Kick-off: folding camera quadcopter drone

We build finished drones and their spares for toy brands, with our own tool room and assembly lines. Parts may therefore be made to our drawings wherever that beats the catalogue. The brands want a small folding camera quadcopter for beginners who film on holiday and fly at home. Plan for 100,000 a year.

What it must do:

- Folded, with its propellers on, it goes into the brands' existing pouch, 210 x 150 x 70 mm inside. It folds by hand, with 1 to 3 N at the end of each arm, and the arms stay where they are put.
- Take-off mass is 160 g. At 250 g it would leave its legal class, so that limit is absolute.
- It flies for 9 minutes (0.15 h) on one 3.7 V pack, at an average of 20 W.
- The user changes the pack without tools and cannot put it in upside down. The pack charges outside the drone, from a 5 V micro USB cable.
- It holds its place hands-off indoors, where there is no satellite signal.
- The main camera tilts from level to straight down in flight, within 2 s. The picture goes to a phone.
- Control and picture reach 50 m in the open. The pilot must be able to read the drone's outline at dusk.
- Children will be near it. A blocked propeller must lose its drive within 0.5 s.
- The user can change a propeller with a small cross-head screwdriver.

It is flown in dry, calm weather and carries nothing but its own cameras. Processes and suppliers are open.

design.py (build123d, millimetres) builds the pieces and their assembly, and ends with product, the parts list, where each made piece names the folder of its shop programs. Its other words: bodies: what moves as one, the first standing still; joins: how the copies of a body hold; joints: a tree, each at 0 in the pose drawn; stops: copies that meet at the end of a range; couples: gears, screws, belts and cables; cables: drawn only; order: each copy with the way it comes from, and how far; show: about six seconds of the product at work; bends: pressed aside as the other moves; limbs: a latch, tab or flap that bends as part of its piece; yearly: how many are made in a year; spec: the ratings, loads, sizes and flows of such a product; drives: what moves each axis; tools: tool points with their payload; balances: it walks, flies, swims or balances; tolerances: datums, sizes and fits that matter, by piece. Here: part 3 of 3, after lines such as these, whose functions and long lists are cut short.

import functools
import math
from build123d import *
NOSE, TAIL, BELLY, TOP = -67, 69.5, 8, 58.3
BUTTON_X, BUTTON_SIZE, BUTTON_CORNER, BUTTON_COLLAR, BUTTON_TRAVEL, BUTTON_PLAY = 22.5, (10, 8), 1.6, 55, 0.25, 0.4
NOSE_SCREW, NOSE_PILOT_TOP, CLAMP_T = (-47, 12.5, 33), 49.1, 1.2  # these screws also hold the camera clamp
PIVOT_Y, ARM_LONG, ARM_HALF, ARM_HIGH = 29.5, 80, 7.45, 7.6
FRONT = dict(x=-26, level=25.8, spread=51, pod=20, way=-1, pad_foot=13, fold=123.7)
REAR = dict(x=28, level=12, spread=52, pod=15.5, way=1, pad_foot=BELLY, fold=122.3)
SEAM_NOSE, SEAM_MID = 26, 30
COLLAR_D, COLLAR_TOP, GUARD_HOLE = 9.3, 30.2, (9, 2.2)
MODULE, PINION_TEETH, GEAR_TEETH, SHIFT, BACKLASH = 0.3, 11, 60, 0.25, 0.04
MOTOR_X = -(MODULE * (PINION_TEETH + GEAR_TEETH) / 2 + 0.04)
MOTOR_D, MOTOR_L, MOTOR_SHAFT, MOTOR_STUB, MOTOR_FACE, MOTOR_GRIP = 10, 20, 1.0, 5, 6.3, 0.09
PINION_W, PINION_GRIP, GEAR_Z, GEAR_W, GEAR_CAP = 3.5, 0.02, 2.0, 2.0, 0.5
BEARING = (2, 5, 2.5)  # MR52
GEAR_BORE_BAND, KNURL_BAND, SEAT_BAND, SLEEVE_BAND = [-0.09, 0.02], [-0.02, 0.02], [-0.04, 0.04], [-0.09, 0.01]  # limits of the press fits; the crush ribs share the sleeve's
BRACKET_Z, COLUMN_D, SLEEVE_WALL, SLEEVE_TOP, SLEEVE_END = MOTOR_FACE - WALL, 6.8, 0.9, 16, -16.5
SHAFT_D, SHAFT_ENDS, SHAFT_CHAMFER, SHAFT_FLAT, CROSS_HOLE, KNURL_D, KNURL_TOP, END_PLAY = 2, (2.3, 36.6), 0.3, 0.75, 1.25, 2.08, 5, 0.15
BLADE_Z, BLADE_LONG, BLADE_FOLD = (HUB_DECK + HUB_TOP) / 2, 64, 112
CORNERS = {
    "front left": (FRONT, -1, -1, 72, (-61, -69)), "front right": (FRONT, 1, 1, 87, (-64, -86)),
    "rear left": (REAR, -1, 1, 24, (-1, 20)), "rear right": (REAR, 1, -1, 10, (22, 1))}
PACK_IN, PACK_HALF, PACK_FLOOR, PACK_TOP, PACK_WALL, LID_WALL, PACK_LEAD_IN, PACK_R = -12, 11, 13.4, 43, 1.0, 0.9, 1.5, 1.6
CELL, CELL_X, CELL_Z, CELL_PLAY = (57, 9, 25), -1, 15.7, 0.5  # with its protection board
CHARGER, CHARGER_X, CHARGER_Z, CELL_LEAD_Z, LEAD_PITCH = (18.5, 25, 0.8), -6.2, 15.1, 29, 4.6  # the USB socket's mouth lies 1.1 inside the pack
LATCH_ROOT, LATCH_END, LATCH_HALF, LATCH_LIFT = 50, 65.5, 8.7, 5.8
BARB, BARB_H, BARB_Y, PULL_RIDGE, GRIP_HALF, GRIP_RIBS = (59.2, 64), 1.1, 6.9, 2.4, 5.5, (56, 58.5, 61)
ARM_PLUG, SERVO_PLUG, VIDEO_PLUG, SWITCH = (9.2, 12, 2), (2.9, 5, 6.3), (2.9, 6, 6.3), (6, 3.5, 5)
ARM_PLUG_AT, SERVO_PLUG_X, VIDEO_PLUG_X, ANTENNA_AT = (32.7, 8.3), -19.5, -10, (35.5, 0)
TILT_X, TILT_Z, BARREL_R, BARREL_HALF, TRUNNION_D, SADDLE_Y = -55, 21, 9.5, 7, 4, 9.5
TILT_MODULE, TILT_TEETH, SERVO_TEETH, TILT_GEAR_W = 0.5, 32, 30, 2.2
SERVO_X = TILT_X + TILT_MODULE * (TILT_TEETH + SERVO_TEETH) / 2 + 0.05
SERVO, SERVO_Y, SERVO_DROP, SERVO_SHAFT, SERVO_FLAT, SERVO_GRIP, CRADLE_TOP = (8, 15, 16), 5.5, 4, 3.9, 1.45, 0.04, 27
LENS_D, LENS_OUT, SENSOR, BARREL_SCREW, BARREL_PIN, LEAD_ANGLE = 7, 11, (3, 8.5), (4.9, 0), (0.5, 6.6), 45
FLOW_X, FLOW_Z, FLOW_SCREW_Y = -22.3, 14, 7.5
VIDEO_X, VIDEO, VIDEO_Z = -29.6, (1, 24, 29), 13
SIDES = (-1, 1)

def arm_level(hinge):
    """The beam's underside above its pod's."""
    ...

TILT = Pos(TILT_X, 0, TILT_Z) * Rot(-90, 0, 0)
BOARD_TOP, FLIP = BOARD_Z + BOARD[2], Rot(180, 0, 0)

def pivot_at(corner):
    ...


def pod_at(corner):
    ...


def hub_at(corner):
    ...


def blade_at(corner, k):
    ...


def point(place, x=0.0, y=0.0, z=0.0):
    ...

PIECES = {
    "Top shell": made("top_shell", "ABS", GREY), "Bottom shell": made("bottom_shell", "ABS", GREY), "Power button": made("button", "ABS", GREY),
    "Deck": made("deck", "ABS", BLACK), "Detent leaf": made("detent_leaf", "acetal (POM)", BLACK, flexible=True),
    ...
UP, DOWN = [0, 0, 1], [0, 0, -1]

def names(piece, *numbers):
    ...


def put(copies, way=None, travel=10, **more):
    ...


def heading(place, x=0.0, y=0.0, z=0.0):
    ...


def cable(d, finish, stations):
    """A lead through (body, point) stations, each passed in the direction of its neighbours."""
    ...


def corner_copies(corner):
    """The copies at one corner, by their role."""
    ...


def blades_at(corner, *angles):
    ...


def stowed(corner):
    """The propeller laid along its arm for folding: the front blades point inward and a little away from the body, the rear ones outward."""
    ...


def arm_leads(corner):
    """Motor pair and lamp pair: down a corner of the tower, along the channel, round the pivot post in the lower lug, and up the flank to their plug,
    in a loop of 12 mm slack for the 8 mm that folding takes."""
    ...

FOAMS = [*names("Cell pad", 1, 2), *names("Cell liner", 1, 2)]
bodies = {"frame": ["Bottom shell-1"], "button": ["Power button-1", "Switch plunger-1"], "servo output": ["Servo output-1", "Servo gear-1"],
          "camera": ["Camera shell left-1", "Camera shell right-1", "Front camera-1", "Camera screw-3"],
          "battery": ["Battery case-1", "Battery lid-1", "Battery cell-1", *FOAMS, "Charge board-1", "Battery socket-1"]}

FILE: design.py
joins = [["Servo gear-1", "Servo output-1", "press"], ["Battery lid-1", "Battery case-1", "glue"], *([foam, "Battery cell-1", "glue"] for foam in FOAMS),
         ["Tilt servo-1", "Bottom shell-1", "press"],
         ["Battery socket-1", "Charge board-1", "solder"], ["Antenna-2", "Video module-1", "solder"], ["Power button-1", "Switch plunger-1", "rests"],
         *([part, "Flight board-1", "solder"] for part in (*names("Arm connector", 1, 2, 3, 4), "Servo connector-1", "Video connector-1", "Power switch-1", "Antenna-1", "Battery plug-1"))]
joints, stops, couples, drives, bends, arm_steps, arms_in, propeller_steps = ([] for _ in range(8))
for corner, (hinge, side, hand, rest, blade_angles) in CORNERS.items():
    c, pod, hub = corner_copies(corner), pod_at(corner), hub_at(corner)
    link, rotor, motor, fold = (f"{corner} {part}" for part in ("arm", "rotor", "motor", "fold"))
    outer, inner = c["Bearing outer ring"], c["Bearing inner ring"]
    bodies[link] = [c["arm"], c["floor"], c["Wire cover"], c["Lamp lens"], c["Lamp board"], c["Motor bracket"], c["Motor can"], *outer, *c["Pod screw"], c["Floor screw"], *c["Cover screw"]]
    bodies[rotor] = [c["Rotor shaft"], c["Main gear"], c["Propeller hub"], c["Hub plate"], c["Cross screw"], *inner, *c["Pivot screw"]]
    bodies[motor] = [c["Motor shaft"], c["Pinion"]]
    joins += [[c["Motor can"], c["Motor bracket"], "press"], [c["Pinion"], c["Motor shaft"], "press"], [c["Main gear"], c["Rotor shaft"], "press"],
              *([r, c["Motor bracket"], "press"] for r in outer),
              *([r, c["Rotor shaft"], "press"] for r in inner)]  # the ground shaft is a push fit in these rings, and their balls hold them
    # The front arms fold back first, over the rear ones; the rear arms then fold forward beneath them.
    ahead = corner.replace("rear", "front")
    before = {**stowed(ahead), **stowed(corner.replace("front", "rear")), **({f"{ahead} fold": FRONT["fold"]} if hinge is REAR else {})}
    joints += [{"name": fold, "type": "hinge", "on": "frame", "moves": link, "at": point(pivot_at(corner), z=arm_level(hinge) + ARM_HIGH / 2), "axis": [0, 0, hinge["way"] * side],
                "range": [0, hinge["fold"]], "after": before, "holds_by": [c["Detent leaf"], c["arm"]]},
               {"name": rotor, "type": "hinge", "on": link, "moves": rotor, "at": point(pod, z=BRACKET_Z + 12), "axis": [0, 0, hand]},
               {"name": motor, "type": "hinge", "on": link, "moves": motor, "at": point(pod, MOTOR_X, 0, MOTOR_FACE), "axis": [0, 0, hand]}]
    stops += [{"joint": fold, "at": at, "between": [c["arm"], "Bottom shell-1"]} for at in (0, hinge["fold"])]
    bends.append([c["Detent leaf"], c["arm"]])
    couples.append({"follows": motor, "drive": rotor, "ratio": -GEAR_TEETH / PINION_TEETH, "between": [c["Pinion"], c["Main gear"]]})
    drives.append({"joint": rotor, "by": [c["Motor can"], c["Motor shaft"]], "rated": 0.0075, "peak": 0.017, "speed": 34800, "brake": False})
    for k, blade in enumerate(c["blades"]):
        name, ends = f"{corner} blade {k + 1}", [s * BLADE_FOLD - blade_angles[k] for s in SIDES]
        bodies[name] = [blade]
        joints.append({"name": name, "type": "hinge", "on": rotor, "moves": name, "at": point(blade_at(corner, k)), "axis": UP, "range": ends,
                       "after": {f"{corner} blade {2 - k}": -blade_angles[1 - k]}, "holds_by": "load"})
        stops += [{"joint": name, "at": at, "between": [blade, c["Propeller hub"]]} for at in ends]
    arm_steps += [
        {"group": f"{corner} spindle", "steps": [put(c["Rotor shaft"]), put(c["Main gear"], DOWN, 6)]},
        {"group": f"{corner} motor unit", "steps": [put([c["Motor can"], c["Motor shaft"]]), put(c["Pinion"], DOWN, 6)]},
        {"group": f"{corner} drive", "steps": [put(c["Motor bracket"]), put([outer[0], inner[0]], DOWN, 5), put([outer[1], inner[1]], UP, 5),
                                               put(f"@{corner} spindle", DOWN, 35), put(f"@{corner} motor unit", UP, 32)]},
        {"group": link, "steps": [put(c["arm"]), put(c["Lamp lens"], path=[heading(pod, x=-1.1), [0, 0, -22]]), put(c["Lamp board"], DOWN, 22),
                                  put(f"@{corner} drive", DOWN, 42), put(c["floor"], DOWN, 12), put([*c["Pod screw"], c["Floor screw"]], DOWN, 28),
                                  put(c["Wire cover"], DOWN, 24), put(c["Cover screw"], DOWN, 26)]}]
    arms_in += [put(f"@{link}", UP, 45), put(c["Detent leaf"], UP, 25)]  # the leads are laid in the open window, and the leaf goes in over them
    propeller_steps += [{"group": f"{corner} propeller", "steps": [put(c["Propeller hub"]), put(c["blades"], UP, 10), put(c["Hub plate"], UP, 5), put(c["Pivot screw"], UP, 7)]},
                        put(f"@{corner} propeller", UP, 15), put(c["Cross screw"], heading(hub, y=-1), 7)]

joints += [
    {"name": "camera tilt", "type": "hinge", "on": "frame", "moves": "camera", "at": [TILT_X, 0, TILT_Z], "axis": [0, -1, 0], "range": [0, 90]},
    {"name": "servo", "type": "hinge", "on": "frame", "moves": "servo output", "at": [SERVO_X, SERVO_Y, TILT_Z], "axis": [0, -1, 0]},
    # The switch's own dome returns the button, and its plunger stays put while the button takes up its play
    {"name": "button", "type": "slide", "on": "frame", "moves": "button", "at": [BUTTON_X, 0, BUTTON_COLLAR], "axis": DOWN, "range": [-BUTTON_PLAY, BUTTON_TRAVEL], "holds_by": "hand"},
    {"name": "battery", "type": "slide", "on": "frame", "moves": "battery", "at": [28, 0, SEAM_MID], "axis": [1, 0, 0], "range": [0, TAIL - PACK_IN + 2],
     "comes_out": True, "after": {"battery latch": LATCH_LIFT}, "holds_by": ["Battery case-1", "Bottom shell-1"]}]
stops += [{"joint": "button", "at": -BUTTON_PLAY, "between": ["Power button-1", "Top shell-1"]}, {"joint": "button", "at": BUTTON_TRAVEL, "between": ["Switch plunger-1", "Power switch-1"]},
          {"joint": "battery", "at": 0, "between": ["Battery socket-1", "Battery plug-1"]}]
couples.append({"follows": "servo", "drive": "camera tilt", "ratio": -TILT_TEETH / SERVO_TEETH, "between": ["Servo gear-1", "Camera shell right-1"]})
drives.append({"joint": "camera tilt", "by": ["Tilt servo-1", "Servo output-1"], "rated": 0.008, "peak": 0.02, "speed": 60, "brake": False})

order = [
    put("Bottom shell-1"), put("Flow camera-1", UP, 30), put(names("Camera screw", 1, 2), UP, 30),
    {"group": "camera", "steps": [put("Camera shell right-1"), put("Front camera-1", [0, -1, 0], 8), put("Camera shell left-1", [0, -1, 0], 8), put("Camera screw-3", [0, -1, 0], 16)]},
    {"group": "servo", "steps": [put(["Tilt servo-1", "Servo output-1"]), put("Servo gear-1", [0, 1, 0], 5)]},
    {"group": "tilt unit", "steps": [put("@camera"), put("@servo", [1, 0, 0], 4)]}, put("@tilt unit", UP, 40), put("Camera clamp-1", UP, 20),
    {"group": "video", "steps": [put("Video module-1"), put("Antenna-2", [-1, 0, 0], 5)]}, put("@video", UP, 30),
    *arm_steps, *arms_in,
    put("Deck-1", UP, 45), put(names("Deck screw", 1, 2, 3, 4), UP, 45), put(names("Board pad", 1, 2, 3, 4), UP, 15),
    {"group": "flight board", "steps": [put("Flight board-1"), put([*names("Arm connector", 1, 2, 3, 4), "Servo connector-1", "Video connector-1", "Antenna-1"], UP, 6),
                                        put(["Power switch-1", "Switch plunger-1"], UP, 8), put("Battery plug-1", DOWN, 5)]},
    put("@flight board", UP, 20), put(names("Board screw", 1, 2, 3, 4), UP, 15),
    {"group": "top", "steps": [put("Top shell-1"), put("Power button-1", DOWN, 42)]}, put("@top", UP, 45),
    put(names("Shell screw", 1, 2, 3, 4, 5, 6), DOWN, 40), *propeller_steps,
    {"group": "charger", "steps": [put("Charge board-1"), put("Battery socket-1", [-1, 0, 0], 5)]},
    {"group": "cell", "steps": [put("Battery cell-1"), *(put(foam, way, 5) for foam, way in zip(FOAMS, ([0, -1, 0], [0, 1, 0], DOWN, UP)))]},
    # The cell's leads are soldered to the board on the bench; both then go into the case.
    {"group": "battery", "steps": [put("Battery case-1"), put("@charger", UP, 25), put("@cell", UP, 25), put("Battery lid-1", UP, 30)]},
    put("@battery", [1, 0, 0], TAIL - PACK_IN + 4)]

# Supply and wiring
# VBAT, 3.7 V, 5.3 A in hover, 9.2 A at full throttle, 20 A at the peak: cell (24 A) with its protection > 20 AWG leads > charge board with a 15 A fuse
#   > blade socket and plug (20 A) > the flight board's planes.
# VSW, 0.5 A: the power button turns a high-side MOSFET on, and the controller holds it on until the next long press.
# +3V0, 60 mA: a regulator on VSW feeds controller, inertial sensor, barometer and radio.
# Each motor (1.5 A in hover, 2.2 A at full throttle, 5 A at the peak): a 60 A low-side MOSFET with flyback diode and a 10 milliohm shunt, the middle poles of
#   its arm connector (5.5 A), a 26 AWG pair along the arm. All four connectors have the same pin-out. An amplifier of gain 50, on two thin tracks
#   from the shunt's pads, gives 2.5 V at 5 A; by it the controller holds the motor to 5 A (0.017 N m at the rotor),
#   and stops all four when one has drawn over 3.5 A for 0.2 s.
# Each lamp (10 mA): one MOSFET for all four, a 0.1 A resettable fuse in their feed and one in their return, the outer poles of the arm connector, a 26 AWG pair,
#   the thinnest wire that the connector's crimp terminals take.
# Tilt servo (0.15 A): VSW, ground and pulse on the servo connector. Video module (0.3 A): VSW, ground and a serial pair on the video connector.
# Both cameras take 3.3 V from the video module by their own leads. USB, 5 V, 0.25 A, charges the pack when it is out of the drone.
# There is no stop button on the drone: the firmware cuts the motors on the remote's command, on a stall and on extreme tilt.
cables = [lead for corner in CORNERS for lead in arm_leads(corner)]
for s, colour in ((-1, "red"), (1, "black")):
    way = ((CELL_X + 2, 4.3, 21), (CELL_X + 3.5, 7.4, 24.5), (CELL_X + 1.5, 7, CELL_LEAD_Z - 0.3), (CELL_X - 2.2, 3.8, CELL_LEAD_Z), (CHARGER_X - 0.5, LEAD_PITCH / 2, CELL_LEAD_Z))
    cables.append(cable(1.3, f"{colour} plastic", [("battery", (x, s * y, z)) for x, y, z in way]))
PLUG_TOP = BOARD_TOP + SERVO_PLUG[2] - 0.3
for k, colour in enumerate(("orange", "red", "brown")):
    y = k - 1
    way = ((SERVO_X, 2 + 0.7 * y, NOSE_SCREW[2] - 0.2), (SERVO_X, 2 + 0.7 * y, 37), (-39, 1 + 0.7 * y, 43), (-35, y, 49.5), (-27, y, 53), (SERVO_PLUG_X - 2, y, PLUG_TOP + 1.4), (SERVO_PLUG_X, y, PLUG_TOP))
    cables.append(cable(0.6, f"{colour} plastic", [("frame", p) for p in way]))
for k, colour in enumerate(("white", "yellow", "red", "black")):
    y = k - 1.5
    way = ((VIDEO_X + 3, 4.5 + y, VIDEO_Z + 25), (-24.4, 4.5 + 0.7 * y, 39.5), (-24.2, 4.5 + 0.7 * y, 43), (-26.8, 4.5 + 0.7 * y, 45.3), (-33, 3.5 + 0.7 * y, 45.5), (-35.8, 3 + 0.7 * y, 48),
           (-33, 3.2 + 0.7 * y, 50.6), (-19.5, 4.4 + 0.7 * y, 53), (VIDEO_PLUG_X - 2.5, 1 + 0.9 * y, PLUG_TOP + 2), (VIDEO_PLUG_X, y, PLUG_TOP))
    cables.append(cable(0.6, f"{colour} plastic", [("frame", p) for p in way]))
CAMERA_LOOP = ((-48.2, 33.5), (-53, 38.5), (-50.5, 43.5), (-45, 40.5), (-37, 38), (VIDEO_X + 0.2, 38))  # slack for the whole tilt
cables += [
    cable(1.2, "black plastic", [*(("camera", point(TILT * Rot(0, 0, -LEAD_ANGLE), r)) for r in (3.3, BARREL_R + 0.6)), *(("frame", (x, -1.2, z)) for x, z in CAMERA_LOOP)]),
    cable(0.3, "orange plastic", [("frame", p) for p in ((FLOW_X + 1, 0, FLOW_Z + 0.7), (FLOW_X - 0.5, 0, FLOW_Z + 3), (VIDEO_X + 3, 0, VIDEO_Z + 4.5))])]

OPEN = {name: value for corner in CORNERS for name, value in blades_at(corner, 0, 0).items()}
STOWED = {name: value + 1440 * name.endswith("rotor") for corner in CORNERS for name, value in stowed(corner).items()}

product = {
    "name": "RDM folding camera quadcopter drone", "yearly": 100000, "balances": True,
    "pieces": PIECES, "bodies": bodies, "joins": joins, "joints": joints, "stops": stops, "couples": couples, "drives": drives, "bends": bends,
    "limbs": [{"name": "battery latch", "of": "Battery case-1", "box": [[LATCH_ROOT, -LATCH_HALF - 0.3, PACK_FLOOR - PULL_RIDGE - 0.3], [LATCH_END + 0.3, LATCH_HALF + 0.3, PACK_FLOOR + PACK_WALL + 0.1]],
               "at": [LATCH_ROOT, 0, PACK_FLOOR + PACK_WALL / 2], "axis": [0, -1, 0], "range": [0, LATCH_LIFT]}],
    "tools": [{"on": "Front camera-1", "at": [TILT_X - LENS_OUT, 0, TILT_Z], "payload_kg": 0}],
    "cables": cables, "order": order,
    "tolerances": {"Main gear": {"features": [{"at": [0, 0, GEAR_W / 2], "size": GEAR_BORE_BAND}]},
                   "Rotor shaft": {"features": [{"at": [KNURL_D / 2, 0, GEAR_Z + GEAR_W], "size": KNURL_BAND}]},
                   "Motor bracket": {"features": [*({"at": [0, 0, z], "size": SEAT_BAND} for z in (BRACKET_Z + BEARING[2] / 2, COLLAR_TOP - BEARING[2] / 2)),
                                                  {"at": [MOTOR_X, 0, (MOTOR_FACE + SLEEVE_TOP) / 2], "size": SLEEVE_BAND}]}},
    "show": [{"move": {**OPEN, **{f"{c} rotor": 180 for c in CORNERS}}, "seconds": 0.7},
             {"move": {"camera tilt": 90, **{f"{c} rotor": 900 for c in CORNERS}}, "seconds": 1.2, "steady": True},
             {"move": {"camera tilt": 0, **{f"{c} rotor": 1440 for c in CORNERS}}, "seconds": 1, "steady": True},
             {"move": STOWED, "seconds": 0.8},
             {"move": {"front left fold": FRONT["fold"], "front right fold": FRONT["fold"]}, "seconds": 1.2},
             {"move": {"rear left fold": REAR["fold"], "rear right fold": REAR["fold"]}, "seconds": 1.2}],
    "spec": {"grams": 160, "volts": 3.7, "watts": 20, "run_hours": 0.15}}
